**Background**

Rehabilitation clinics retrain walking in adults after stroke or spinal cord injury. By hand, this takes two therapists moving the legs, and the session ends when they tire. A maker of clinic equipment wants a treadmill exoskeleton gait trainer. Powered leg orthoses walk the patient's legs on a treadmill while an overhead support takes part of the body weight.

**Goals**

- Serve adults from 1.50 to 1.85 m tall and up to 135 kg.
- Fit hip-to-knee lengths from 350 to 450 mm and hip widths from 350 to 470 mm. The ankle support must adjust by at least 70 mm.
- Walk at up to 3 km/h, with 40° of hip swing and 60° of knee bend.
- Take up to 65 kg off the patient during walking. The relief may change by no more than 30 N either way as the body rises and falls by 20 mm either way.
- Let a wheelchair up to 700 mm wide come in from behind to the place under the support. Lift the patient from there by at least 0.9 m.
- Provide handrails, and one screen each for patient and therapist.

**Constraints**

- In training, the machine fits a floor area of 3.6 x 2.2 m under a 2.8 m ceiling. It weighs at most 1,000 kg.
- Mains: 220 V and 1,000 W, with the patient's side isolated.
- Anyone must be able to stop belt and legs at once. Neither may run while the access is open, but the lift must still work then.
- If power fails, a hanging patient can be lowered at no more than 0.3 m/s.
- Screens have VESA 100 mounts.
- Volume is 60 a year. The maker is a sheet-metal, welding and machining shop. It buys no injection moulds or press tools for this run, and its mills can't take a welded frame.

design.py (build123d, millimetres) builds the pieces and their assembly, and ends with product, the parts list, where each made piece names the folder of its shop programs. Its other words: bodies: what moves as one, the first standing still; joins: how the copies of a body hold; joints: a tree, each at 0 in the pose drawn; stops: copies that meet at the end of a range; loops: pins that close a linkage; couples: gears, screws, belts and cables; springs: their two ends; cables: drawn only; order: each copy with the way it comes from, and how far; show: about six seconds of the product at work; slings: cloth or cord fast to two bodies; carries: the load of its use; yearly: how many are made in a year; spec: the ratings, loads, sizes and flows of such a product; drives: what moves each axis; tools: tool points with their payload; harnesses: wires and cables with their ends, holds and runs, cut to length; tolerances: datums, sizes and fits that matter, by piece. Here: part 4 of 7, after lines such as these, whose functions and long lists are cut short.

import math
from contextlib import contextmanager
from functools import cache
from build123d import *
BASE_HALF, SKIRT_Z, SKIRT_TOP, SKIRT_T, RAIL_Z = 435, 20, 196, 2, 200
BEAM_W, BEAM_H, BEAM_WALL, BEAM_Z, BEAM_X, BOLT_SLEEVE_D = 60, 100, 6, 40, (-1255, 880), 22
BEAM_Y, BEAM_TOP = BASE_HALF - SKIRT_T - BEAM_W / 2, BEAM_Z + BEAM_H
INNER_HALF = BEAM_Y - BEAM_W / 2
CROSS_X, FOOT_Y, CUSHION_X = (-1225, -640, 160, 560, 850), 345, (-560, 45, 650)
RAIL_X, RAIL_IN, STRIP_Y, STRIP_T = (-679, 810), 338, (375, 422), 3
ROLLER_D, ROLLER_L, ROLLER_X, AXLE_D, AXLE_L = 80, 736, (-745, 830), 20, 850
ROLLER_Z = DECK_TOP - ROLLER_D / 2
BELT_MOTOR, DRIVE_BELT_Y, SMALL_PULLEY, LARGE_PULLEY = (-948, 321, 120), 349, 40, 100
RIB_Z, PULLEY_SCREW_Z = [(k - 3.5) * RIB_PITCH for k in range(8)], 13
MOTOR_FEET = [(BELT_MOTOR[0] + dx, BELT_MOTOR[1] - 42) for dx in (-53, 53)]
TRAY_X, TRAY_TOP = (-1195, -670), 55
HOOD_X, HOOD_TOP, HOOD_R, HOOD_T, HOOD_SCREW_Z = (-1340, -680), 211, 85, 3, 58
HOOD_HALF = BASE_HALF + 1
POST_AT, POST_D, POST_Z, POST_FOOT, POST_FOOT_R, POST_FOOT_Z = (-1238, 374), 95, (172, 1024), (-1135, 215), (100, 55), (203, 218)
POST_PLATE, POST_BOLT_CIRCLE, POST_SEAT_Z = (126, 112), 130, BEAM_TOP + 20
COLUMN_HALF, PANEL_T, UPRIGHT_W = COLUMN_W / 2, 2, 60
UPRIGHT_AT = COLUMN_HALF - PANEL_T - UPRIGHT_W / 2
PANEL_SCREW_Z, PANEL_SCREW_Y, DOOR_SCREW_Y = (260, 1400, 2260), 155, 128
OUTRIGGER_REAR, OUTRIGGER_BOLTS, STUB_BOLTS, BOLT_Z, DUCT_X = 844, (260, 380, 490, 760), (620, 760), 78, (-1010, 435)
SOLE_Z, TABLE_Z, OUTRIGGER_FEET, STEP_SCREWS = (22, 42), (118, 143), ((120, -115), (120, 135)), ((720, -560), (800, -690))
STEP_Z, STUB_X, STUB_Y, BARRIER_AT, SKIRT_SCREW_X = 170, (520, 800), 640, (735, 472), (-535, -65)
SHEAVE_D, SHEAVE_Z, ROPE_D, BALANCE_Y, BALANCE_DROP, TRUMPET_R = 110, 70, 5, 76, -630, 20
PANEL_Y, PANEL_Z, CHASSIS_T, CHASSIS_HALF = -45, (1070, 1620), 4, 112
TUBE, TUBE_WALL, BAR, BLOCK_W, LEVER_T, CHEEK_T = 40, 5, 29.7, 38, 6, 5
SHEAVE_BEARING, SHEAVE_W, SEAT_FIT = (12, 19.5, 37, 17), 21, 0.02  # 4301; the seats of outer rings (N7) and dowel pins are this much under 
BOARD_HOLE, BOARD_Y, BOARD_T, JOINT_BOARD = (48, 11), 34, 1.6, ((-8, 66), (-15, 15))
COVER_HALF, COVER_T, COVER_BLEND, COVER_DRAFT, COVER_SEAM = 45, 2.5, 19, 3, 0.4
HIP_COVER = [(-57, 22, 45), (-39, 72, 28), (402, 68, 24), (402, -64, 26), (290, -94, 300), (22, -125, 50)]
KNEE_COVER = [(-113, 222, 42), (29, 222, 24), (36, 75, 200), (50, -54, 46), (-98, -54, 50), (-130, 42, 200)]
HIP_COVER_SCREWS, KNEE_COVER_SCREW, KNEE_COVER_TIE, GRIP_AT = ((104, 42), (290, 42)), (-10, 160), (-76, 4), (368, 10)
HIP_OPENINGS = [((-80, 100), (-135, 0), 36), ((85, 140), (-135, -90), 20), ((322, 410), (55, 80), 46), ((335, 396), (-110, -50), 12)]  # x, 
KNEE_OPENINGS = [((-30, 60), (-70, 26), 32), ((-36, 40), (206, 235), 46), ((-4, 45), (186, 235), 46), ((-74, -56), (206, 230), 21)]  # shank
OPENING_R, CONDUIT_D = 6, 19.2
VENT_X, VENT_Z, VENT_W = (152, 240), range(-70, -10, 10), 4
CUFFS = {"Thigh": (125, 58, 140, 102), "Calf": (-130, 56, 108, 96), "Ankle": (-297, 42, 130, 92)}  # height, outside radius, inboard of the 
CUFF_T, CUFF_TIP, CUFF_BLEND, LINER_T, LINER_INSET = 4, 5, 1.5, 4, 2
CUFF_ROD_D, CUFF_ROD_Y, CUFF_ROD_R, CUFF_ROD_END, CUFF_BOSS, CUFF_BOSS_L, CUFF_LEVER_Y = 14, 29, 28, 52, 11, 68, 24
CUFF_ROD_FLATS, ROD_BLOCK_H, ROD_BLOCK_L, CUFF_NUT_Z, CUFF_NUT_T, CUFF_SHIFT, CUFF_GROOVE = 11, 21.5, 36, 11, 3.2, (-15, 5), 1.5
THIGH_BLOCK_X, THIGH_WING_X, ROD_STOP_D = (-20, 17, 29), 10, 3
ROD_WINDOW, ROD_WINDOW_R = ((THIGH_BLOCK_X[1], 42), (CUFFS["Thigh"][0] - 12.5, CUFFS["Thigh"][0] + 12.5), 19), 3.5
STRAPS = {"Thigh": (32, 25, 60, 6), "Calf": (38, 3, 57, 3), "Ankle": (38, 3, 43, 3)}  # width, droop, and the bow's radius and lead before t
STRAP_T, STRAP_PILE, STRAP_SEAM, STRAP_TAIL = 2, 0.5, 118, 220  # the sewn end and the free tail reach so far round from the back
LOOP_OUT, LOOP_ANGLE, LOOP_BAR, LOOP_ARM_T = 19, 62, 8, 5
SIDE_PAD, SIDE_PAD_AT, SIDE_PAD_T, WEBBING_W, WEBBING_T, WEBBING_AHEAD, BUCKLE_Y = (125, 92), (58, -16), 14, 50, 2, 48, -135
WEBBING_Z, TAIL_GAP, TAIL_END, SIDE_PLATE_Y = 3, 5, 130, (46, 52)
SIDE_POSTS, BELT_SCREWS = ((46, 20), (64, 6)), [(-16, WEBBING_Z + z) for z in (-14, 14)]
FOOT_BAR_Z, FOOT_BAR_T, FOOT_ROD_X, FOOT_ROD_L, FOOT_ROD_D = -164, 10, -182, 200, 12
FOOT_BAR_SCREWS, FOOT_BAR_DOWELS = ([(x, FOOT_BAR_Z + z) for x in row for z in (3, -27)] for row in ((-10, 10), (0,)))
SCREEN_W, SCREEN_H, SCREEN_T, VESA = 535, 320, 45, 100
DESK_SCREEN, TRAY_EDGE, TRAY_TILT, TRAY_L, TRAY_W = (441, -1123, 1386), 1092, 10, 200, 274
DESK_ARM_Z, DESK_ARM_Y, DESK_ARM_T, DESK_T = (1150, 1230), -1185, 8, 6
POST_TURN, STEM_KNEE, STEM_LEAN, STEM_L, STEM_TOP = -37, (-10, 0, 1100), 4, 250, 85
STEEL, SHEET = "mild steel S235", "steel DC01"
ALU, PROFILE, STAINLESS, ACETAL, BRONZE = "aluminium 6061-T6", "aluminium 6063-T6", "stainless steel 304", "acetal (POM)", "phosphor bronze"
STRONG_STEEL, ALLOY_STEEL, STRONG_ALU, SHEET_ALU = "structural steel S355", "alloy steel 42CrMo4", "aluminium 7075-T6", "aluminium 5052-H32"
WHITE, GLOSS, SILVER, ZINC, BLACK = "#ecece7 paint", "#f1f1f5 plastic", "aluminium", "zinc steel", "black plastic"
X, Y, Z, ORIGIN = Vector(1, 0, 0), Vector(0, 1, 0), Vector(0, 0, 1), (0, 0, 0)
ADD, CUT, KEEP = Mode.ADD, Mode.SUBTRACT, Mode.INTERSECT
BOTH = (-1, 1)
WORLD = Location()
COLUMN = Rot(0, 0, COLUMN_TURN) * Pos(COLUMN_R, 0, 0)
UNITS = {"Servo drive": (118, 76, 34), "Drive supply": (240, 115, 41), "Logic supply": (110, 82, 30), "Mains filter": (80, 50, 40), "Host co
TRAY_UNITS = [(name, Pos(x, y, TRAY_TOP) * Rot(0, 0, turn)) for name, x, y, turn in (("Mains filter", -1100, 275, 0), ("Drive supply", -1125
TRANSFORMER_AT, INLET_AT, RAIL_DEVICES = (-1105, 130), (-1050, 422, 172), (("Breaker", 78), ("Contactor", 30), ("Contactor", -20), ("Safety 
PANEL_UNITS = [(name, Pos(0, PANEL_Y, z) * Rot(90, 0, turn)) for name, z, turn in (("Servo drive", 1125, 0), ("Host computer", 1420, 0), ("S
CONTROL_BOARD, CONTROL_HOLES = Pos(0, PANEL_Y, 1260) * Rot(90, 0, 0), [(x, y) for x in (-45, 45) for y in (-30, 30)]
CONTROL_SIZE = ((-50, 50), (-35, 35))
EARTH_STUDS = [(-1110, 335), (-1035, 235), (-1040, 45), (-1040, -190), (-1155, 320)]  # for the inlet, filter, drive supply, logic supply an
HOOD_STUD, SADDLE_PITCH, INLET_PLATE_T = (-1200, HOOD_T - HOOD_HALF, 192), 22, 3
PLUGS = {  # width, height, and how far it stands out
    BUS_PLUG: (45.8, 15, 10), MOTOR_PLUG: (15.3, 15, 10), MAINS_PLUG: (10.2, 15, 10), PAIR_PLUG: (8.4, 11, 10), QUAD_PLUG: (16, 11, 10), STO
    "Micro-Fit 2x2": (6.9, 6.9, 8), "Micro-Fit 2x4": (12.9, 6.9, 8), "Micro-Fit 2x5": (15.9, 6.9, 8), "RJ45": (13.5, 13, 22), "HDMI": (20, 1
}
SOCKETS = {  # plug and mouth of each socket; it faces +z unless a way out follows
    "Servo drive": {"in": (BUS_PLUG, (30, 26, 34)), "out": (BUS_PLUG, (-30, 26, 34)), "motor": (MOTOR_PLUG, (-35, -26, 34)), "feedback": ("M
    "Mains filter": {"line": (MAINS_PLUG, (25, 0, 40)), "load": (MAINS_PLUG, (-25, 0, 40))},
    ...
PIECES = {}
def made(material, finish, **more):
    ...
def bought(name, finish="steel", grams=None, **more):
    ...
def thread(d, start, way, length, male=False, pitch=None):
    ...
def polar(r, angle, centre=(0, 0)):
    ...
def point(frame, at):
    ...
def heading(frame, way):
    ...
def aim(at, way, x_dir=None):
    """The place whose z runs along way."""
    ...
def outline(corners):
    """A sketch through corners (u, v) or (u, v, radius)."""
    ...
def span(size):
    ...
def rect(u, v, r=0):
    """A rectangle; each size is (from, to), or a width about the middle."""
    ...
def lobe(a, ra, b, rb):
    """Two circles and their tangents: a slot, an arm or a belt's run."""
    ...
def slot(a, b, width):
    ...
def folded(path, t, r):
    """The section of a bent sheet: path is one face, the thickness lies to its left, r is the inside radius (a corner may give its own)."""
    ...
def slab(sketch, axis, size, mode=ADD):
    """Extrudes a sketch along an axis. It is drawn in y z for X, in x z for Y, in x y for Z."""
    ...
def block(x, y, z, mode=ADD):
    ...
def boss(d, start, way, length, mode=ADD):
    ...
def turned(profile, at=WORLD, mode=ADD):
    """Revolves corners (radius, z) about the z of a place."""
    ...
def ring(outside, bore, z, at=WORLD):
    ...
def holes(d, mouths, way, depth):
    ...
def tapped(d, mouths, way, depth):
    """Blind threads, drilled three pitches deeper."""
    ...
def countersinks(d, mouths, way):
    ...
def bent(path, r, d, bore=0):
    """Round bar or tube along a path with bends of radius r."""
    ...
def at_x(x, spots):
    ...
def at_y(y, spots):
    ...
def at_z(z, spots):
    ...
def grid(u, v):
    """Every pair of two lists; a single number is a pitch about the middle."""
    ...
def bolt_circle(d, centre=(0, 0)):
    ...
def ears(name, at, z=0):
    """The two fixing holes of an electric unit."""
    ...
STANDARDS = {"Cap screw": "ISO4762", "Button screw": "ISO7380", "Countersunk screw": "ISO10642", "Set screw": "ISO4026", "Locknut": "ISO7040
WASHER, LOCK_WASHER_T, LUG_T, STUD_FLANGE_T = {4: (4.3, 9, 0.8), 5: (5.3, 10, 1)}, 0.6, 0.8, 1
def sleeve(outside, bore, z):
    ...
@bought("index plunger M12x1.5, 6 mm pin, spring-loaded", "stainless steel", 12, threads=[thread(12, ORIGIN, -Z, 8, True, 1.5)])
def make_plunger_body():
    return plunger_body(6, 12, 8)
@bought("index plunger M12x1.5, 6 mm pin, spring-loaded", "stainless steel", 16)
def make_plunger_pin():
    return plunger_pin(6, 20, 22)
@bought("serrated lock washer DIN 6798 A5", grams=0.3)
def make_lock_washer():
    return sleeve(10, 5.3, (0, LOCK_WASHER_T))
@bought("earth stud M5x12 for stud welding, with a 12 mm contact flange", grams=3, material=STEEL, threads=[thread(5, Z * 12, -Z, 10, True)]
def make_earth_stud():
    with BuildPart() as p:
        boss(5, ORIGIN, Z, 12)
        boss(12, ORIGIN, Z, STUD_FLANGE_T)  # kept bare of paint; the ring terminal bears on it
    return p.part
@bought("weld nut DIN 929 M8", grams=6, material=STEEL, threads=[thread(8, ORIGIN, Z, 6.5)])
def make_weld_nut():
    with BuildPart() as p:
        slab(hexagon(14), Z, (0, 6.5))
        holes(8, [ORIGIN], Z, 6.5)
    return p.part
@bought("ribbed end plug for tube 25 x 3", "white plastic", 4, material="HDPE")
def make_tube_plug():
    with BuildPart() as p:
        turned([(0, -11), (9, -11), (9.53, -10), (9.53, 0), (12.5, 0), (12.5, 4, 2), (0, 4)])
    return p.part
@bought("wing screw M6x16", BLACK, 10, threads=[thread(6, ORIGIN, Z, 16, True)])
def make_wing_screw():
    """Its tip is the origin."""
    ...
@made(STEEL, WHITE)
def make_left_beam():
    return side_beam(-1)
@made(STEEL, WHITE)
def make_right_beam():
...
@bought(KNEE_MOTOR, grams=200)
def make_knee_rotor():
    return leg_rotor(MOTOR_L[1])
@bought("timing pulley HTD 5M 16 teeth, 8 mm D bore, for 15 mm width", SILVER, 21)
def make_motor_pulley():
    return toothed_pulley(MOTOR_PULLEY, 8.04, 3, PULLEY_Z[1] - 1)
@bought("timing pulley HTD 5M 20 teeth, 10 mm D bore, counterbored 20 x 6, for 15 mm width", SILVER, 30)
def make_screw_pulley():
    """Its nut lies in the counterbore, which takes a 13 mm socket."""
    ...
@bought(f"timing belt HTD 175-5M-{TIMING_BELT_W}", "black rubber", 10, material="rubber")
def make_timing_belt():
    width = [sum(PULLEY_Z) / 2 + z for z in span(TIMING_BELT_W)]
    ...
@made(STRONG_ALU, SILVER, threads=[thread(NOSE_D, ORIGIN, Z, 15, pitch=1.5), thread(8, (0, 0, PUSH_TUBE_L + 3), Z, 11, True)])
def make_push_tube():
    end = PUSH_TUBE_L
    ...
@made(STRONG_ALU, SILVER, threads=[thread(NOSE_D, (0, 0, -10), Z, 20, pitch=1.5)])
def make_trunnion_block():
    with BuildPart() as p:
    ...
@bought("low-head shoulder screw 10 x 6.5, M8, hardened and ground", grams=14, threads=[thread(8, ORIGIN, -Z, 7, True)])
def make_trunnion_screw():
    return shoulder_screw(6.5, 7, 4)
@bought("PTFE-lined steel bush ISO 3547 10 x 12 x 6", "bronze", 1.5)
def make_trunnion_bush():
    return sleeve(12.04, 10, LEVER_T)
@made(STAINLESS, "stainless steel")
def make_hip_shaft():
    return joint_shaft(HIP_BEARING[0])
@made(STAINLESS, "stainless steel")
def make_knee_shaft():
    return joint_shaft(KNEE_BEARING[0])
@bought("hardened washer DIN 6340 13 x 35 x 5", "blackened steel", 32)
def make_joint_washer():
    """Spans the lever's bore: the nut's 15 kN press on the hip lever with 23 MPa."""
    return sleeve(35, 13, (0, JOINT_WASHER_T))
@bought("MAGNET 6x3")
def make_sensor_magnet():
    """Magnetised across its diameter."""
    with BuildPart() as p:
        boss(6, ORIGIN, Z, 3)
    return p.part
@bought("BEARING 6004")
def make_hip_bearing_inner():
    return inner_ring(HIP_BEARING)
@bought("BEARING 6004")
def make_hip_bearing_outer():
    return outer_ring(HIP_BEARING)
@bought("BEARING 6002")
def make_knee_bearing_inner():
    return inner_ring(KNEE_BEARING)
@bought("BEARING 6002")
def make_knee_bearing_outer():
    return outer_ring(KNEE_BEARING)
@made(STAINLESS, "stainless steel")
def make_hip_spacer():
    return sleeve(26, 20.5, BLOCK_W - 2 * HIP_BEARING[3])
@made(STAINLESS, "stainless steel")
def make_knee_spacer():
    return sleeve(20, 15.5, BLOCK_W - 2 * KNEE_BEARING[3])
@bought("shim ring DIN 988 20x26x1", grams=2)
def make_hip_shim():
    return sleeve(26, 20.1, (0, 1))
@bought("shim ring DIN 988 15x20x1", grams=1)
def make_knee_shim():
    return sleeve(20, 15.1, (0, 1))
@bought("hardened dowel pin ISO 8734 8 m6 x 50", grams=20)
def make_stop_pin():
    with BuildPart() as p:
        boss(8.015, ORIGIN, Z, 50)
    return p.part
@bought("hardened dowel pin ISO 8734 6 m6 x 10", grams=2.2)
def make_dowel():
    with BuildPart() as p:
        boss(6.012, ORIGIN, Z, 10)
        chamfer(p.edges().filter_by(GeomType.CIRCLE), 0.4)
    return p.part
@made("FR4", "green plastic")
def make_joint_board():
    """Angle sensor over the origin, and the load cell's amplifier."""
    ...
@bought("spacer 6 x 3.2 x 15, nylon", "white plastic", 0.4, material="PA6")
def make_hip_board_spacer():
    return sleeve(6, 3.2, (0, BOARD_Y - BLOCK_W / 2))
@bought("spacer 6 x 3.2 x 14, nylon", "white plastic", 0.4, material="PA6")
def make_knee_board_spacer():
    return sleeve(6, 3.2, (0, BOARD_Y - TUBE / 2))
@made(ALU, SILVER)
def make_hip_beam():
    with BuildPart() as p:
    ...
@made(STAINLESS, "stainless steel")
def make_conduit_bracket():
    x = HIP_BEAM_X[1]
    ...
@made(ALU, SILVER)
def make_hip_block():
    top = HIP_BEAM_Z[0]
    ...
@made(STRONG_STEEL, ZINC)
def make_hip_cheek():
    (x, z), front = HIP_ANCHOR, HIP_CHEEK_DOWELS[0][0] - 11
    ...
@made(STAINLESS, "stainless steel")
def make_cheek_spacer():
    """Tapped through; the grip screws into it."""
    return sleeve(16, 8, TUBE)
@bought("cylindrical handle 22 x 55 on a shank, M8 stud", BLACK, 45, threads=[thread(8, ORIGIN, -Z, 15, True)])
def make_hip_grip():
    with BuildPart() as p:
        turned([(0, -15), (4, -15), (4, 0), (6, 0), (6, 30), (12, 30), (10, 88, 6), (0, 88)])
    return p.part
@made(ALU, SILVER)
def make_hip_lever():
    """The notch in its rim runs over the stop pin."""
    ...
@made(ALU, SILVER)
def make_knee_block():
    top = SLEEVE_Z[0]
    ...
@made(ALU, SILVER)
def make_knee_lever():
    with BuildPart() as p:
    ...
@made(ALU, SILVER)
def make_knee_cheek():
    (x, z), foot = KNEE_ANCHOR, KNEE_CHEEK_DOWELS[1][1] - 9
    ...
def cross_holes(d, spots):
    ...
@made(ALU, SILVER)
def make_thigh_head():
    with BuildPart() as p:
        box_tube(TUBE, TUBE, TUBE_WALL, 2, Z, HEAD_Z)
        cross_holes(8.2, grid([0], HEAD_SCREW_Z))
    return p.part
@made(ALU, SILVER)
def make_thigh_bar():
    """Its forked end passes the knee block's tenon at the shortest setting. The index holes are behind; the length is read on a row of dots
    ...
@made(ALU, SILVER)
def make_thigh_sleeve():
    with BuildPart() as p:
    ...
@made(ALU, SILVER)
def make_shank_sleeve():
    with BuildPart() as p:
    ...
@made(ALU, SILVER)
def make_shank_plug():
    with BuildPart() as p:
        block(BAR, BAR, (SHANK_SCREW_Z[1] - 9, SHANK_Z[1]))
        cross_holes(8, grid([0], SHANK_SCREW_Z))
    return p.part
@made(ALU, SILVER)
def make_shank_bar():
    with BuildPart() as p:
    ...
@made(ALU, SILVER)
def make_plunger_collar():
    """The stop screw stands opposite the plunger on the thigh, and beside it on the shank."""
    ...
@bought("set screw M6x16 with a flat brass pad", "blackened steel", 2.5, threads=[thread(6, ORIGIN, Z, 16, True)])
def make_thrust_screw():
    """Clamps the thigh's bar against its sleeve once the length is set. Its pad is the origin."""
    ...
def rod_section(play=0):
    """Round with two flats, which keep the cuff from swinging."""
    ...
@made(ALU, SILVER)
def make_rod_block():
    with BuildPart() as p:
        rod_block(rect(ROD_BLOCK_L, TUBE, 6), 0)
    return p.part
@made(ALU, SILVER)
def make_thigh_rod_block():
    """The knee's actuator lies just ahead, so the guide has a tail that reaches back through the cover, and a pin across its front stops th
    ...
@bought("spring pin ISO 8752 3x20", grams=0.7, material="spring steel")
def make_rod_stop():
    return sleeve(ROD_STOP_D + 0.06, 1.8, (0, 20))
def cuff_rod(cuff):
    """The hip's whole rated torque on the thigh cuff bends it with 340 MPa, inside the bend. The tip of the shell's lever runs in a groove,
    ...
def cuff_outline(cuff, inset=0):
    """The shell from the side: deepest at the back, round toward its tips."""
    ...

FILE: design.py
def strap_plane(cuff):
    """It droops from the loops, which are level with the rod."""
    droop = STRAPS[cuff][1]
    return Pos(0, 0, -polar(loop_bar(cuff, 1)[0], droop)[1]) * Rot(0, -droop, 0)


def loop_bar(cuff, s):
    return polar(CUFFS[cuff][1] + LOOP_OUT, s * LOOP_ANGLE)


def cuff_shell(cuff):
    """An oval half shell. A loop for the strap stands out on either side, and the rod passes through the boss behind."""
    r, width = CUFFS[cuff][1], STRAPS[cuff][0] + 2
    rod = r + CUFF_BOSS
    with BuildPart() as p:
        ring(2 * r, 2 * (r - CUFF_T), 2 * CUFFS[cuff][3], Rot(0, 0, 180))
        slab(cuff_outline(cuff), Y, 3 * r, KEEP)
        fillet(p.edges(), CUFF_BLEND)
        for s in BOTH:
            bar, arm = loop_bar(cuff, s), lobe(polar(r - 8, s * LOOP_ANGLE), 9, loop_bar(cuff, s), LOOP_BAR / 2 + 0.5)
            with BuildPart(mode=Mode.PRIVATE) as loop:
                for k in BOTH:
                    extrude(strap_plane(cuff) * Pos(0, 0, k * width / 2) * arm, LOOP_ARM_T, dir=heading(strap_plane(cuff), Z * k))
                boss(LOOP_BAR, point(strap_plane(cuff), (*bar, -width / 2)), heading(strap_plane(cuff), Z), width)
                Cylinder(r - CUFF_T / 2, 4 * r, mode=CUT)
            add(loop.part)
        slab(rect((r - 2, rod + 11), (-10.5, CUFF_NUT_Z + 5), 5), Y, CUFF_BOSS_L)
        slab(Pos(rod, 0) * rod_section(0.2), Y, CUFF_BOSS_L, CUT)
        for y in span(2 * CUFF_LEVER_Y):  # the lever goes in at the inboard end
            block((rod - 5.1, rod + 11), (y - 5.15, y + 5.15), (CUFF_NUT_Z - CUFF_NUT_T - 0.2, CUFF_NUT_Z), CUT)
            holes(6.4, [(rod, y, 0)], Z, CUFF_NUT_Z + 5)
    return p.part


def liner_face(cuff):
    """The middle of the liner's thickness."""
    r = CUFFS[cuff][1]
    with BuildPart() as p:
        Cylinder(r - CUFF_T - LINER_T / 2, 4 * r, rotation=(0, 0, 180))
        slab(cuff_outline(cuff, LINER_INSET), Y, 3 * r, KEEP)
    return p.faces().filter_by(GeomType.CYLINDER)[0]


def cuff_liner(cuff):
    face = liner_face(cuff)
    with BuildPart() as p:
        thicken(face, LINER_T / 2, both=True)
    return p.part


@bought("adjustable clamping lever M6x16, 45 long", BLACK, 18, threads=[thread(6, ORIGIN, Z, 16, True)])
def make_cuff_lever():
    """Its tip is the origin."""
    with BuildPart() as p:
        turned([(0, 0), (2.4, 0), (3, 0.6), (3, 16), (5, 16), (5, 20), (6.5, 20), (6.5, 35, 2), (0, 35)])
        slab(outline([(0, 24), (45, 35, 2), (44, 40, 2), (0, 32)]), Y, 7)
    return p.part


@bought("square nut DIN 562 M6", "stainless steel", 1.9, threads=[thread(6, ORIGIN, Z, CUFF_NUT_T)])
def make_cuff_nut():
    with BuildPart() as p:
        block(10, 10, (0, CUFF_NUT_T))
        holes(6, [ORIGIN], Z, CUFF_NUT_T)
    return p.part


def strap_turns(cuff):
    """Centre, inside radius, first and last angle of the strap's five turns: sewn end, outboard loop, bow, inboard loop (+y) and tail."""
    _, _, r, lead = STRAPS[cuff]
    bow, lap = (-lead, 0), r + STRAP_T + STRAP_PILE
    rounds = [(bow, lap, 1), (loop_bar(cuff, -1), LOOP_BAR / 2, 1), (bow, r, -1), (loop_bar(cuff, 1), LOOP_BAR / 2, 1), (bow, lap, 1)]
    headings = [90 - STRAP_SEAM]
    for (a, ra, hand_a), (b, rb, hand_b) in zip(rounds, rounds[1:]):
        across = hand_b * (rb + STRAP_T / 2) - hand_a * (ra + STRAP_T / 2)
        headings.append(math.degrees(math.atan2(b[1] - a[1], b[0] - a[0]) - math.asin(across / math.dist(a, b))))
    headings.append(90 + STRAP_TAIL)
    return [(centre, radius, a - 90 * hand, a - 90 * hand + hand * (hand * (b - a) % 360)) for (centre, radius, hand), a, b in zip(rounds, headings, headings[1:])]


def cuff_strap(cuff):
    """Hook-and-loop webbing, sewn round one loop of the shell, drawn through the other and pressed back on itself, so that its lap takes half the pull."""
    with BuildSketch() as section:
        with BuildLine():
            sides = []
            for left in (True, False):
                arcs = [CenterArc(centre, r + STRAP_T * ((last < first) == left), first, last - first) for centre, r, first, last in strap_turns(cuff)]
                for a, b in zip(arcs, arcs[1:]):
                    Line(a @ 1, b @ 0)
                sides.append((arcs[0] @ 0, arcs[-1] @ 1))
            for ends in zip(*sides):
                Line(*ends)
        make_face()
    with BuildPart() as p:
        slab(section.sketch, Z, STRAPS[cuff][0])
    return p.part


@made(ALLOY_STEEL, "chrome")
def make_thigh_rod():
    return cuff_rod("Thigh")


@made(ALLOY_STEEL, "chrome")
def make_calf_rod():
    return cuff_rod("Calf")


@made(ALLOY_STEEL, "chrome")
def make_ankle_rod():
    return cuff_rod("Ankle")


@made("PA12", BLACK)
def make_thigh_cuff():
    return cuff_shell("Thigh")


@made("PA12", BLACK)
def make_calf_cuff():
    return cuff_shell("Calf")


@made("PA12", BLACK)
def make_ankle_cuff():
    return cuff_shell("Ankle")


@made("foam", "black fabric")
def make_thigh_liner():
    return cuff_liner("Thigh")


@made("foam", "black fabric")
def make_calf_liner():
    return cuff_liner("Calf")

@made("foam", "black fabric")
def make_ankle_liner():
    return cuff_liner("Ankle")


@made("fabric", "black fabric")
def make_thigh_strap():
    return cuff_strap("Thigh")


@made("fabric", "black fabric")
def make_calf_strap():
    return cuff_strap("Calf")


@made("fabric", "black fabric")
def make_ankle_strap():
    return cuff_strap("Ankle")


@made(STRONG_ALU, SILVER)
def make_foot_bar():
    """Two dowels in its root take the straps' pull."""
    z, tip = FOOT_BAR_Z, FOOT_ROD_X - 12
    with BuildPart() as p:
        slab(outline([(20, z + 12, 6), (tip, z + 12, 11), (tip, z - 12, 11), (-40, z - 20, 20), (-20, z - 36, 6), (20, z - 36, 6)]), Y, FOOT_BAR_T)
        slab(slot((FOOT_ROD_X + 24, z), (-36, z - 3), 7.5), Y, FOOT_BAR_T, CUT)
        cross_holes(5.3, FOOT_BAR_SCREWS)
        cross_holes(6 + SEAT_FIT, FOOT_BAR_DOWELS)
        cross_holes(8.2, [(FOOT_ROD_X, z)])
    return p.part


@made(ALLOY_STEEL, "chrome")
def make_foot_rod():
    with BuildPart() as p:
        boss(FOOT_ROD_D, ORIGIN, Z, FOOT_ROD_L)
        tapped(8, [ORIGIN], Z, 18)
    return p.part


@bought("side-release buckle 40 mm on a webbing loop with clip", BLACK, 28, material="acetal (POM)")
def make_foot_buckle():
    side = [(19, -22), (23, -26), (23, -48), (17, -56), (17, -66), (23, -74), (23, -92, 4)]
    with BuildPart() as p:
        slab(lobe((0, 0), FOOT_ROD_D / 2 + 2, (0, -24), 2), Y, 38)
        slab(outline(side + [(-c[0], *c[1:]) for c in side[::-1]]), X, 10)
        slab(slot((-17, -84), (17, -84), 4), X, 10, CUT)
        holes(FOOT_ROD_D, [(0, -19, 0)], Y, 38)
    return p.part


# ---------------------------------------------------------------- Drive covers: vacuum-formed halves that meet in the leg's middle plane


@cache
def cover_form(joint, side, inset):
    """The solid form of a half that bulges toward side * y; inset by the wall, it is the forming tool."""
    with BuildSketch() as rim:
        add(outline(HIP_COVER if joint == "hip" else KNEE_COVER))
        if inset:
            offset(amount=-inset)
    with BuildPart() as p:
        slab(rim.sketch, Y, (side * COVER_SEAM / 2, side * (COVER_HALF - inset)))
        draft([f for f in p.faces() if abs(f.normal_at().Y) < 0.1], Plane(ORIGIN, z_dir=Y * side), COVER_DRAFT)
        fillet(p.faces().sort_by(Axis(ORIGIN, Y * side))[-1].edges(), COVER_BLEND - inset)
        if joint == "knee":
            turned([(0, 30), (24 - inset, 30), (20 - 0.8 * inset, COVER_HALF + 6 - inset, 5 - inset), (0, COVER_HALF + 6 - inset)], aim((-3, 0, 0), Y * side))
    return p.part


def hip_cover(side, inner):
    face = side * COVER_HALF
    with BuildPart() as p:
        add(cover_form("hip", side, 0))
        add(cover_form("hip", side, COVER_T), mode=CUT)
        for x, z, half in HIP_OPENINGS:
            slab(rect(x, z, OPENING_R), Y, 2 * half, CUT)
        if inner:
            holes(4.5, at_y(face, HIP_COVER_SCREWS), -Y * side, 5)
            holes(16, at_y(face, SIDE_POSTS), -Y * side, 5)
            for z in VENT_Z:
                slab(slot((VENT_X[0], z), (VENT_X[1], z), VENT_W), Y, (face, face - 5 * side), CUT)
        else:
            holes(14, at_y(face, [GRIP_AT]), -Y * side, 5)
    return p.part


def knee_cover(side, inner):
    face = side * COVER_HALF
    with BuildPart() as p:
        add(cover_form("knee", side, 0))
        add(cover_form("knee", side, COVER_T), mode=CUT)
        for x, z, half in KNEE_OPENINGS:
            slab(rect(x, z, OPENING_R), Y, 2 * half, CUT)
        holes(4.5, at_y(face, [KNEE_COVER_SCREW, KNEE_COVER_TIE]), -Y * side, 5)
        holes(4.5 if inner else 7, [(0 if inner else THIGH_WING_X, face, CUFFS["Thigh"][0])], -Y * side, 5)
        if not inner:
            x, z, sill = ROD_WINDOW
            slab(rect(x, z, ROD_WINDOW_R), Y, sorted((side * sill, face + side)), CUT)
    return p.part


@made("ABS", GLOSS)
def make_left_outer_hip_cover():
    return hip_cover(-1, False)


@made("ABS", GLOSS)
def make_left_inner_hip_cover():
    return hip_cover(1, True)


@made("ABS", GLOSS)
def make_right_outer_hip_cover():
    return hip_cover(1, False)


@made("ABS", GLOSS)
def make_right_inner_hip_cover():
    return hip_cover(-1, True)


@made("ABS", GLOSS)
def make_left_outer_knee_cover():
    return knee_cover(-1, False)


@made("ABS", GLOSS)
def make_left_inner_knee_cover():
    return knee_cover(1, True)


@made("ABS", GLOSS)
def make_right_outer_knee_cover():
    return knee_cover(1, False)


@made("ABS", GLOSS)
def make_right_inner_knee_cover():
    return knee_cover(-1, True)


@made(ALU, SILVER)
def make_cover_spacer():
    return sleeve(8, 4.5, (0, COVER_HALF - COVER_T - TUBE / 2))


@made("ABS", GLOSS)
def make_cover_boss():
    with BuildPart() as p:
        boss(12, ORIGIN, Z, COVER_HALF - COVER_T - TUBE / 2)
        tapped(4, [ORIGIN], Z, 17)
    return p.part


@made(ALU, SILVER)
def make_cover_tie():
    half = COVER_HALF - COVER_T
    with BuildPart() as p:
        boss(8, (0, 0, -half), Z, 2 * half)
        for s in BOTH:
            tapped(4, [(0, 0, s * half)], -Z * s, 10)
    return p.part


@made(STAINLESS, "stainless steel")
def make_side_post():
    return sleeve(14, 6.6, (BLOCK_W / 2, SIDE_PLATE_Y[0]))


@made(ALU, SILVER)
def make_side_plate():
    """Stands on two posts that pass the cover to the hip block. It backs the side pad, and its tongue anchors the pelvis belt."""
    with BuildPart() as p:
        slab(Pos(*SIDE_PAD_AT) * rect(*SIDE_PAD, 28), Y, SIDE_PLATE_Y[1] - SIDE_PLATE_Y[0])
        slab(Pos(0, WEBBING_Z) * rect((BELT_SCREWS[0][0] - 10, SIDE_PAD_AT[0]), WEBBING_W + 4, 4), Y, SIDE_PLATE_Y[1] - SIDE_PLATE_Y[0])
        cross_holes(5, BELT_SCREWS)
        cross_holes(6.6, SIDE_POSTS)
    return p.part


@made(STAINLESS, "stainless steel")
def make_belt_clamp():
    with BuildPart() as p:
        slab(Pos(BELT_SCREWS[0][0], WEBBING_Z) * rect(16, WEBBING_W + 4, 4), Y, 4)
        cross_holes(5.5, BELT_SCREWS)
    return p.part


@made("foam", "grey foam")
def make_side_foam():
    """It gives over the two screw heads on the plate."""
    return pad_form(SIDE_PAD, 1, 0, SIDE_PAD_T)


@made("leather", "#1c1c1e leather")
def make_side_upholstery():
    return pad_cover(SIDE_PAD, SIDE_PAD_T)


# ---------------------------------------------------------------- Screens

POST = Pos(*POST_AT, 0) * Rot(0, 0, POST_TURN)
STEM_HEAD = Pos(*STEM_KNEE) * Rot(0, STEM_LEAN, 0) * Pos(0, 0, STEM_L)
STEM_PATH, STEM_TUBE = [(STEM_KNEE[0], 0, POST_Z[1] - 30), STEM_KNEE, tuple(point(STEM_HEAD, Z * STEM_TOP))], (75, 25, 3)  # bend radius, diameter, wall
CAP_HOLE, RECEIVER_T = (4, -27), 4
RECEIVER_FOLD = (-STEM_TUBE[1] / 2 - RECEIVER_T, 0, 60)
RECEIVER = Pos(*RECEIVER_FOLD) * Rot(0, 14, 0) * aim(Z * -60, -X, Y)
TRAY = Pos(DESK_SCREEN[0], DESK_SCREEN[1] - 10, TRAY_EDGE) * Rot(0, -TRAY_TILT, 0)


@bought("23-inch monitor 24 V 25 W, VESA 100", "#26262b plastic", 3200, material="ABS", threads=[thread(4, m, Z, 10) for m in at_z(0, grid(VESA, VESA))])
def make_screen():
    with BuildPart() as p:
        loft([rect(260, 160, 20).face(), (Pos(0, 0, SCREEN_T - 15) * rect(SCREEN_W - 30, SCREEN_H - 24, 20)).face()])
        slab(rect(SCREEN_W, SCREEN_H, 4), Z, (SCREEN_T - 15, SCREEN_T))
        block(SCREEN_W - 16, (22 - SCREEN_H / 2, SCREEN_H / 2 - 8), (SCREEN_T - 1, SCREEN_T), CUT)
        holes(4, at_z(0, grid(VESA, VESA)), Z, 10)
        block((58, 118), (-SCREEN_H / 2, -85), (0, 22), CUT)
        sockets("Screen")
    return p.part


@made(STEEL, "#f1f1f5 paint")
def make_screen_post():
    with BuildPart() as p:
        ring(POST_D, POST_D - 6, POST_Z)
        holes(8.5, [(-POST_D / 2, 0, POST_Z[1] - 15)], X, 5)
    return p.part


def post_plate(low, high, bolt_hole):
    with BuildPart() as p:
        slab(Pos(*POST_AT) * rect(*POST_PLATE, 8), Z, (low, high))
        holes(75, [(*POST_AT, low)], Z, high - low)
        holes(bolt_hole, at_z(low, bolt_circle(POST_BOLT_CIRCLE, POST_AT)), Z, high - low)
    return p.part


@made(STEEL, WHITE)
def make_post_seat():
    return post_plate(BEAM_TOP, POST_SEAT_Z, 8)


@made(STEEL, "#f1f1f5 paint")
def make_post_flange():
    return post_plate(POST_SEAT_Z, POST_Z[0], 9)


@made(ALU, SILVER)
def make_post_foot():
    (x, y), front = POST_FOOT, HOOD_X[0]
    with BuildPart() as p:
        slab(outline([(front, y + 1, 4), (x - 1, y + 1, POST_FOOT_R[0] - 1), (x - 1, HOOD_HALF, 4), (front, HOOD_HALF, POST_FOOT_R[1])]), Z, POST_FOOT_Z)
        holes(POST_D + 0.5, [(*POST_AT, POST_FOOT_Z[0])], Z, 15)
        holes(8, [(POST_AT[0], HOOD_HALF, sum(POST_FOOT_Z) / 2)], -Y, 20)
    return p.part


@made(ALU, SILVER)
def make_post_cap():
    with BuildPart() as p:
        turned([(0, -30), (POST_D / 2 - 4, -30), (POST_D / 2 - 3.2, -29), (POST_D / 2 - 3.2, 0), (POST_D / 2, 0), (POST_D / 2, 7), (POST_D / 2 - 1, 8), (0, 8)])
        holes(25.1, [(STEM_KNEE[0], 0, 8)], -Z, 38)
        holes(8, [(-POST_D / 2, 0, -15)], X, 30)
        holes(24, [(*CAP_HOLE, 8)], -Z, 38)
        countersinks(27, [(*CAP_HOLE, 8)], -Z)
    return p.part


@made(STEEL, WHITE)
def make_screen_stem():
    r, d, wall = STEM_TUBE
    with BuildPart() as p:
        bent(STEM_PATH, r, d, d - 2 * wall)
    return p.part


@made(STEEL, WHITE)
def make_screen_plate():
    with BuildPart() as p:
        slab(rect(VESA + 20, VESA + 20, 8), Z, (0, 3))
        holes(4.5, at_z(0, grid(VESA, VESA)), Z, 3)  # VESA 100
    return p.part


@made(STEEL, WHITE)
def make_receiver_plate():
    with BuildPart() as p:
        slab(folded([(RECEIVER_FOLD[0], STEM_TOP), RECEIVER_FOLD[::2], tuple(point(RECEIVER, Y * 25))[::2]], RECEIVER_T, 4), Y, UNITS["Scene player"][0] + 28)
        holes(4, ears("Scene player", RECEIVER), heading(RECEIVER, -Z), RECEIVER_T)
    return p.part


@made(SHEET_ALU, "#dfe0dd paint")
def make_keyboard_tray():
    x, y, z = DESK_SCREEN
    front, middle = point(TRAY, (-TRAY_L, 0, 0)), TRAY.position.Y
    with BuildPart() as p:
        slab(folded([(x, z + VESA / 2 + 14), (x, TRAY_EDGE), (front.X, front.Z)], DESK_T, 9), Y, (middle - TRAY_W / 2, middle + TRAY_W / 2))
        for s in BOTH:
            slab(rect((y + s * 80, y + s * 200), (TRAY_EDGE + 28, z + VESA), 8), X, (x - 1, x + DESK_T + 1), CUT)
        fillet([e for e in p.edges() if abs(e.length - DESK_T) < 0.01 and e.center().X < front.X + 2], 14)
        holes(4.5, [(x, y + dy, z + dz) for dy, dz in grid(VESA, VESA)], X, DESK_T)  # VESA 100
        holes(6, at_x(x, grid([DESK_ARM_Y], DESK_ARM_Z)), X, DESK_T)
    return p.part


@made(STEEL, WHITE)
def make_desk_arm():
    x, root, across = DESK_SCREEN[0] + DESK_T, by_column(COLUMN_HALF, 1 - UPRIGHT_AT), heading(COLUMN, Y)
    with BuildPart() as p:
        slab(folded([root, (x, root[1] + (x - root[0]) * across.Y / across.X), (x, DESK_ARM_Y - 20)], DESK_ARM_T, 8), Z, (DESK_ARM_Z[0] - 20, DESK_ARM_Z[1] + 20))
        holes(6.6, at_x(x, grid([DESK_ARM_Y], DESK_ARM_Z)), X, DESK_ARM_T)
        holes(9, [point(COLUMN, (COLUMN_HALF, -PANEL_SCREW_Y, z)) for z in DESK_ARM_Z], heading(COLUMN, X), DESK_ARM_T)
    return p.part


@bought("wireless keyboard with touch pad", BLACK, 330, material="ABS")
def make_keyboard():
    with BuildPart() as p:
        slab(rect(105, 268, 8), Z, (0, 8))
        with Locations((0, -36, 9)):
            with GridLocations(18, 16, 5, 11):
                Box(14, 13, 2)
        slab(rect(80, (62, 126), 4), Z, (7.5, 8), CUT)
    return p.part


@made("foam", "black foam")
def make_wrist_rest():
    with BuildPart() as p:
        slab(slot((0, -72), (0, 72), 60), Z, (0, 10))
    return p.part


@bought("hand control for the hoist, with clip", "#dcdcd2 plastic", 120, material="ABS")
def make_hand_control():
    """Its clip grips the tray's edge at the origin."""
    with BuildPart() as p:
        block((-8, 16), 30, (-DESK_T - 3, 3))
        block((0, 16), 30, (-DESK_T, 0), CUT)
        grip = Rot(-30, 0, 0)
        extrude(grip * Pos(-26, 0, 0) * (Plane.YZ * outline([(-26, 16, 10), (-19, -102, 12), (19, -102, 12), (26, 16, 10)])), 20, dir=X)
        for z in (-15, -45):
            boss(20, point(grip, (-26, 0, z)), -X, 1.5)
    return p.part


# ---------------------------------------------------------------- Power and control


def socket_place(name, socket):
    """Its z is the way the plug comes out."""
    _, mouth, *way = SOCKETS[name][socket]
    return aim(mouth, way[0] if way else Z, X)


def sockets(name):
    for socket, (plug, *_) in SOCKETS.get(name, {}).items():
        width, height, _ = PLUGS[plug]
        with Locations(socket_place(name, socket)):
            Box(width + 0.4, height + 0.4, 4, mode=CUT)


def boxed_unit(name, fins=False):
    """A case on z = 0 with a fixing ear at each end."""
    length, width, height = UNITS[name]
    with BuildPart() as p:
        slab(rect(length, width, 3), Z, (0, height))
        slab(rect(length + 22, 24, 3), Z, (0, 2))
        holes(4.5, ears(name, WORLD), Z, 2)
        sockets(name)
        if fins:
            with Locations((0, 0, height)):
                with GridLocations(10, 0, int(length / 10) - 2, 1):
                    Box(4, width / 3, 6, mode=CUT)
    return p.part


@bought("servo drive 48 V 20 A (50 A peak), CANopen with switchable 120 ohm terminator, safe torque off, braking resistor, selectable short-circuit braking when off, brake output fed from the enable input, two analogue inputs", "black paint", 380)
def make_servo_drive():
    return boxed_unit("Servo drive", True)


@bought("power supply 230 V to 48 V 750 W, current-limited, with fan", SILVER, 1700)
def make_drive_supply():
    return boxed_unit("Drive supply", True)


@bought("capacitor buffer module 48 V, 40 A for 1 s, with charge limiter and fuse", SILVER, 1100)
def make_buffer_module():
    return boxed_unit("Buffer module")


@bought("power supply 230 V to 24 V 200 W, four outputs, each fused at 3.15 A", SILVER, 450)
def make_logic_supply():
    return boxed_unit("Logic supply", True)


@bought("medical mains filter 250 V 6 A", "steel", 250)
def make_mains_filter():
    return boxed_unit("Mains filter")


@bought("fanless computer 24 V 35 W", "dark grey paint", 1400)
def make_host_computer():
    return boxed_unit("Host computer", True)


@bought("media player 24 V 10 W, network input, HDMI output", SILVER, 500)
def make_scene_player():
    return boxed_unit("Scene player")


@bought("top-hat rail EN 60715 35 x 7.5", ZINC, 80)
def make_hat_rail():
    with BuildPart() as p:
        half = [(13.5, 0), (13.5, 6.5), (17.5, 6.5), (17.5, 7.5), (12.5, 7.5), (12.5, 2)]
        slab(outline(half + [(-y, z) for y, z in half[::-1]]), X, UNITS["Hat rail"][0] + 22)
        holes(4.5, ears("Hat rail", WORLD), Z, 2)
    return p.part


def rail_device(name, width, length, height):
    with BuildPart() as p:
        block(width, length, (5, height))
        block(width, 44, (height, height + 14))
        block(width, 35, (5, 7.5), CUT)
        sockets(name)
    return p.part


@bought("circuit breaker two-pole 230 V C6 A, rail clip", "white plastic", 220)
def make_breaker():
    return rail_device("Breaker", 36, 84, 55)


@bought("contactor 40 A at 48 V DC, coil 24 V, with mirror contact, rail clip", "grey plastic", 380)
def make_contactor():
    return rail_device("Contactor", 45, 80, 70)


@bought("configurable safety relay 24 V, three two-channel inputs, four outputs, monitored manual reset and contactor feedback, rail clip", "#f2b51d plastic", 190)
def make_safety_relay():
    return rail_device("Safety relay", 45, 90, 70)


@bought("toroidal isolating transformer 230 V 1000 VA, potted centre, with thermal fuse and inrush limiter", BLACK, 8500)
def make_transformer():
    with BuildPart() as p:
        turned([(4.5, 0), (80, 0, 12), (80, 73, 12), (4.5, 73)])
    return p.part


@bought("mains inlet IEC 60320 C14 with switch and fuses, 250 V 6.3 A", BLACK, 45)
def make_mains_inlet():
    with BuildPart() as p:
        slab(rect(72, 34, 6), Z, (0, 3))
        block(47.5, 27.5, (-28, 0))
        block((-21, 4), 18, (-14, 3), CUT)
        block((9, 20), 18, (3, 6))
        holes(3.4, at_z(0, grid(60, [0])), Z, 3)
    return p.part


@made(SHEET_ALU, SILVER)
def make_electrical_panel():
    half = CHASSIS_HALF
    with BuildPart() as p:
        slab(folded([(half, -150), (half, PANEL_Y + CHASSIS_T), (-half, PANEL_Y + CHASSIS_T), (-half, -150)], CHASSIS_T, 4), Z, PANEL_Z)
        holes(5.5, at_x(-half, CHASSIS_SCREWS), X, UPRIGHT_GAP)
        holes(4, [ear for name, at in PANEL_UNITS for ear in ears(name, at)], Y, CHASSIS_T)
        holes(3, [point(CONTROL_BOARD, m) for m in at_z(0, CONTROL_HOLES)], Y, CHASSIS_T)
    return p.part


@made("FR4", "green plastic")
def make_control_board():
    """Real-time controller: commands the seven drives over CAN and watches the safety relay."""
    with BuildPart() as p:
        block(*CONTROL_SIZE, (0, BOARD_T))
        holes(3.2, at_z(0, CONTROL_HOLES), Z, BOARD_T)
    return p.part


@bought("cable tie mount 19 x 19 with adhesive base", BLACK, 1, material="PA6")
def make_tie_mount():
    """The cables lie along its x."""
    with BuildPart() as p:
        slab(rect(19, 19, 2), Z, (0, 1.5))
        block(10, 5, (1.5, 4.5))
        block(5, 5, (1.5, 3.2), CUT)
    return p.part


@bought("cable tie saddle 30 x 12 for two M3 screws", BLACK, 2, material="PA6")
def make_tie_saddle():
    """For the runs that move."""
    with BuildPart() as p:
        slab(rect(12, SADDLE_PITCH + 8, 3), Z, (0, 3))
        block(12, 10, (3, 4.5))
        block(5, 16, (1.5, 3.2), CUT)
        holes(3.4, at_z(0, grid([0], SADDLE_PITCH)), Z, 3)
    return p.part


# ---------------------------------------------------------------- Assembly, in its order

# Threads on the legs, pelvis frame, drives and rope's path that have no locknut or lock washer are set with thread locker, which is not listed as a join

PLACES, BODIES, JOINS, ORDER = {}, {"frame": []}, [], []
JOINTS, STOPS, LOOPS, COUPLES, DRIVES, SPRINGS = [], [], [], [], [], []
BENCH = [ORDER]

class Station:
    """A frame of reference and the body that is being built in it."""

    def __init__(self, frame, body="frame", way_out=None):
        self.frame, self.body, self.way_out = frame, body, way_out

    def at(self, place=WORLD, body=None):
        return Station(self.frame * place, body or self.body, self.way_out)

    def within(self, way_out):
        """The same station inside a frame: what is put is first passed in by this move."""
        return Station(self.frame, self.body, heading(self.frame, way_out))

    def lay(self, name, places=WORLD):
        """Enters copies without a step of their own, and gives their names."""
        copies = []
        for place in places if isinstance(places, list) else [places]:
            PLACES.setdefault(name, []).append(self.frame * (place if isinstance(place, Location) else Pos(*place)))
            copies.append(f"{name}-{len(PLACES[name])}")
        BODIES.setdefault(self.body, []).extend(copies)
        return copies

    def step(self, copies, way=Z, travel=120):
        if not isinstance(way, dict):
            move = heading(self.frame, way)
            way = {"from": list(move), "travel": travel} if self.way_out is None else {"path": [list(move * travel), list(self.way_out)]}
        BENCH[-1].append({"put": list(copies), **way})

    def put(self, name, places=WORLD, way=Z, travel=120, **joins):
        """Brings copies in from way, and joins each to the copies named by weld=, press=, glue= and so on."""
        copies = self.lay(name, places)
        self.step(copies, way, travel)
        for kind, others in joins.items():
            JOINS.extend([copy, other, kind] for copy in copies for other in others)
        return copies

    def screws(self, kind, d, length, seats, way, travel=None):
        name = f"{kind} screw M{d}x{length}"
        PIECES[name] = {"bought": f"{STANDARDS[kind + ' screw']} M{d}x{length}"}
        return self.put(name, [aim(seat, way) for seat in seats], way, travel or length + 2)

    def nuts(self, kind, d, seats, way, travel=None):
        PIECES[f"{kind} M{d}"] = {"bought": f"{STANDARDS[kind]} M{d}"}
        return self.put(f"{kind} M{d}", [aim(seat, way) for seat in seats], way, travel or 2 * d)

    def locked_screws(self, length, seats, way):
        self.put("Lock washer", [aim(seat, way) for seat in seats], way, 10)
        self.screws("Button", 5, length, [Vector(seat) + way * LOCK_WASHER_T for seat in seats], way)

    def washers(self, d, seats, way):
        """Gives the seats on top of the washers."""
        self.nuts("Washer", d, seats, way)
        return [Vector(seat) + way * WASHER[d][2] for seat in seats]

    def unit(self, fixed, moving, body, place=WORLD, way=Z, travel=120):
        """A bought unit, whose moving part belongs to another body."""
        pair = self.lay(fixed, place) + self.at(body=body).lay(moving, place)
        self.step(pair, way, travel)
        return pair

    def joint(self, name, kind, body, at, axis, reach=None, **more):
        JOINTS.append({"name": name, "type": kind, "on": self.body, "moves": body, "at": list(point(self.frame, at)), "axis": list(heading(self.frame, axis)), **({"range": list(reach)} if reach else {}), **more})

    @contextmanager
    def aside(self, name, way=Z, travel=300):
        """What is put inside is built on the bench, and comes in as one."""
        BENCH.append([])
        yield
        steps = BENCH.pop()
        BENCH[-1].append({"group": name, "steps": steps})
        self.step(["@" + name], way, travel)


THREADED, OPENED = {"in_place": "threaded"}, {"in_place": "opened"}


def stops(joint, reach, moving, low, high=None):
    STOPS.extend({"joint": joint, "at": at, "between": [moving, fixed]} for at, fixed in zip(reach, (low, high or low)))


def mount_unit(station, name, at):
    copy = station.at(at).put(name, travel=150)
    station.at(at).screws("Cap", 4, 8, ears(name, WORLD, 2), Z)
    return copy


def fit_roller(base, x, s, name):
    """s points away from the deck."""
    fixed, roller = base.at(Pos(x, 0, ROLLER_Z)), base.at(Pos(x, 0, ROLLER_Z), name)
    with fixed.aside(name, Y, AXLE_L):
        tube = roller.put("Roller tube", aim(ORIGIN, Y))
        seats = [roller.put("Roller end", aim(Y * k * ROLLER_L / 2, Y * k), Y * k, weld=tube) for k in BOTH]
        axle = fixed.put("Roller axle", way=Y, travel=AXLE_L)
        for k, seat in zip(BOTH, seats):
            inner, outer = fixed.unit("Roller bearing inner", "Roller bearing outer", name, aim(Y * k * ROLLER_L / 2, -Y * k), Y * k)
            JOINS.extend([[inner, *axle, "press"], [outer, *seat, "press"]])
            fixed.put("Axle collar", aim(Y * k * ROLLER_L / 2, Y * k), Y * k, clamp=axle)
        if s < 0:
            pulley = roller.at(aim(Y * DRIVE_BELT_Y, Y, X))
            pulley.put("Roller pulley")
            for way in (X, Y):
                pulley.screws("Set", 5, 8, [way * (ROLLER_D / 2 + 8) + Z * PULLEY_SCREW_Z], way)
    fixed.joint("belt" if s < 0 else name, "hinge", name, ORIGIN, Y)


def fit_feet(base, spots, underside):
    """Each foot is locked by a nut against the frame."""
    for x, y in spots:
        with base.aside(f"foot at {x:.0f}, {y:.0f}", -Z, 60):
            base.put("Levelling foot", (x, y, 0))
            base.nuts("Thin nut", 12, [(x, y, underside - 6)], Z, 45)


def fit_treadmill():
    base = Station(WORLD)
    beams = base.put("Left beam")
    tubes = base.put("Cross tube", [(x, 0, 0) for x in CROSS_X], weld=beams)
    beams += base.put("Right beam", way=Y, weld=tubes)
    tray = base.put("Motor tray", weld=beams)
    base.put("Weld nut", [aim(at, -Z) for at in at_z(TRAY_TOP - 5, [*MOTOR_FEET, TRANSFORMER_AT])], -Z, weld=tray)
    base.put("Earth stud", at_z(TRAY_TOP, EARTH_STUDS), weld=tray)
    base.put("Post seat", weld=beams[1:])
    base.put("Inlet plate", weld=beams[1:])
    for x, tube in zip(CROSS_X[::2], tubes[::2]):
        base.put("Thread boss", [aim((x, y, BEAM_Z), -Z) for y in span(2 * FOOT_Y)], -Z, weld=[tube])
    for s, side, beam, bolts in zip(BOTH, ("Left", "Right"), beams, (OUTRIGGER_BOLTS, STUB_BOLTS)):
        base.put("Bolt sleeve", [aim((x, s * (INNER_HALF + BEAM_W - BEAM_WALL), BOLT_Z), -Y * s) for x in bolts], -Y * s, weld=[beam])
        base.put("Axle bracket", [Pos(x, s * BEAM_Y, ROLLER_Z) * Rot(0, 0, turn) for x, turn in zip(ROLLER_X, (180, 0))], weld=[beam])
        base.put(f"{side} skirt", way=Y * s, weld=[beam])  # stitch welds
    fit_feet(base, grid(CROSS_X[::2], 2 * FOOT_Y), BEAM_Z)
    fit_outriggers(base)
    base.put("Deck cushion", at_z(BEAM_TOP, grid(CUSHION_X, 2 * BEAM_Y)))
    with base.aside("running deck"):  # both endless belts go on before the axles are bolted down
        base.put("Running belt")
        with base.aside("deck", Y, AXLE_L):
            deck = base.put("Deck")
            base.put("Deck laminate", glue=deck)
        fit_roller(base, ROLLER_X[0], -1, "front roller")
        fit_roller(base, ROLLER_X[1], 1, "rear roller")
        base.put("Drive belt", Y * DRIVE_BELT_Y, Y)
    for s, x in zip(BOTH, ROLLER_X):
        base.within(X * 40 * s).screws("Cap", 8, 50, at_x(x + 42 * s, grid(2 * BEAM_Y, [ROLLER_Z])), X * s)
    for s, side in zip(BOTH, ("Left", "Right")):
        rail = base.put(f"{side} rail")
        base.screws("Countersunk", 8, 45, at_z(RAIL_Z - STRIP_T + 0.5, grid(CUSHION_X, [s * BEAM_Y])), Z)
        base.put("Rail strip", (0, s * sum(STRIP_Y) / 2, 0), glue=rail)
    motor = base.at(aim(BELT_MOTOR, Y, X))
    with base.within(Z * 300).aside("belt drive", -Y, 40):
        base.put("Motor bracket")
        drive = motor.unit("Belt motor", "Belt motor shaft", "belt rotor", way=-Z)
        motor.screws("Cap", 6, 16, at_z(5, bolt_circle(90)), Z)
        pulley = motor.at(Pos(0, 0, DRIVE_BELT_Y - BELT_MOTOR[1]), "belt rotor")
        pulley.put("Drive pulley")
        pulley.screws("Set", 6, 6, [X * 18], X)
    base.screws("Cap", 8, 20, at_z(TRAY_TOP + 5, MOTOR_FEET), Z)
    motor.joint("belt rotor", "hinge", "belt rotor", ORIGIN, Z)
    COUPLES.append({"follows": "belt rotor", "drive": "belt", "between": ["Drive pulley-1", "Roller pulley-1"], "belt": "Drive belt-1"})
    COUPLES.append({"follows": "rear roller", "drive": "belt", "between": ["Roller tube-2", "Roller tube-1"], "belt": "Running belt-1"})
    DRIVES.append({"joint": "belt", "by": drive, "rated": 20, "peak": 24, "speed": 1440})  # motor and gearing give 27; the ribbed belt's grip is the limit
    for name, at in TRAY_UNITS:
        mount_unit(base, name, at)
    for name, x in RAIL_DEVICES:
        base.at(dict(TRAY_UNITS)["Hat rail"]).put(name, (x, 0, 0), clamp=["Hat rail-1"])
    base.put("Transformer", (*TRANSFORMER_AT, TRAY_TOP))
    base.screws("Cap", 8, 90, [(*TRANSFORMER_AT, TRAY_TOP + 73)], Z)
    inlet = base.at(aim(INLET_AT, Y, X))
    inlet.put("Mains inlet")
    inlet.screws("Button", 3, 6, at_z(3, grid(60, [0])), Z)


def fit_outriggers(base):
    with base.aside("outrigger", -Y):
        sole = base.put("Outrigger sole")
        webs = base.put("Outrigger flange", weld=sole) + base.at(COLUMN).put("Outrigger rib", [(0, y, 0) for y in span(196)], weld=sole)
        base.put("Outrigger top", weld=webs)
        fit_feet(base.at(COLUMN), OUTRIGGER_FEET, SOLE_Z[0])
    with base.aside("stub", Y):
        sole = base.put("Stub sole")
        base.put("Stub flange", weld=sole)
        skirt = base.put("Stub skirt", travel=200, weld=sole)
        base.put("Stub top", weld=skirt)
        fit_feet(base, [(sum(STUB_X) / 2, STUB_Y - 50)], SOLE_Z[0])
    for s, bolts in zip(BOTH, (OUTRIGGER_BOLTS, STUB_BOLTS)):
        base.screws("Cap", 12, 80, at_y(s * (INNER_HALF - BEAM_WALL), grid(bolts, [BOLT_Z])), -Y * s)


def fit_sheave(station, name, way=Z, pin="Sheave pin"):
    with station.aside(name, way):
        station.put("Sheave block")
        hub = station.at(aim(Z * SHEAVE_Z, Y, X))
        with hub.aside(f"{name} wheel", X, 120):
            wheel = hub.at(body=name).put("Sheave")
            _, outer = hub.unit("Sheave bearing inner", "Sheave bearing outer", name, Z * -SHEAVE_BEARING[3] / 2)
            JOINS.append([outer, *wheel, "press"])
            for s in BOTH:
                hub.put("Sheave spacer", aim(ORIGIN, Z * s), Z * s)
        station.put(pin, aim(Z * SHEAVE_Z, Y, Z), Y, 60)
        if pin == "Load pin":
            station.screws("Button", 5, 10, [(0, 23, SHEAVE_Z + FLAG_SCREW)], Y)
        station.put("Sheave clip", aim((0, -21.22, SHEAVE_Z), Y, X), -X, 20)
    station.joint(name, "hinge", name, Z * SHEAVE_Z, Y)
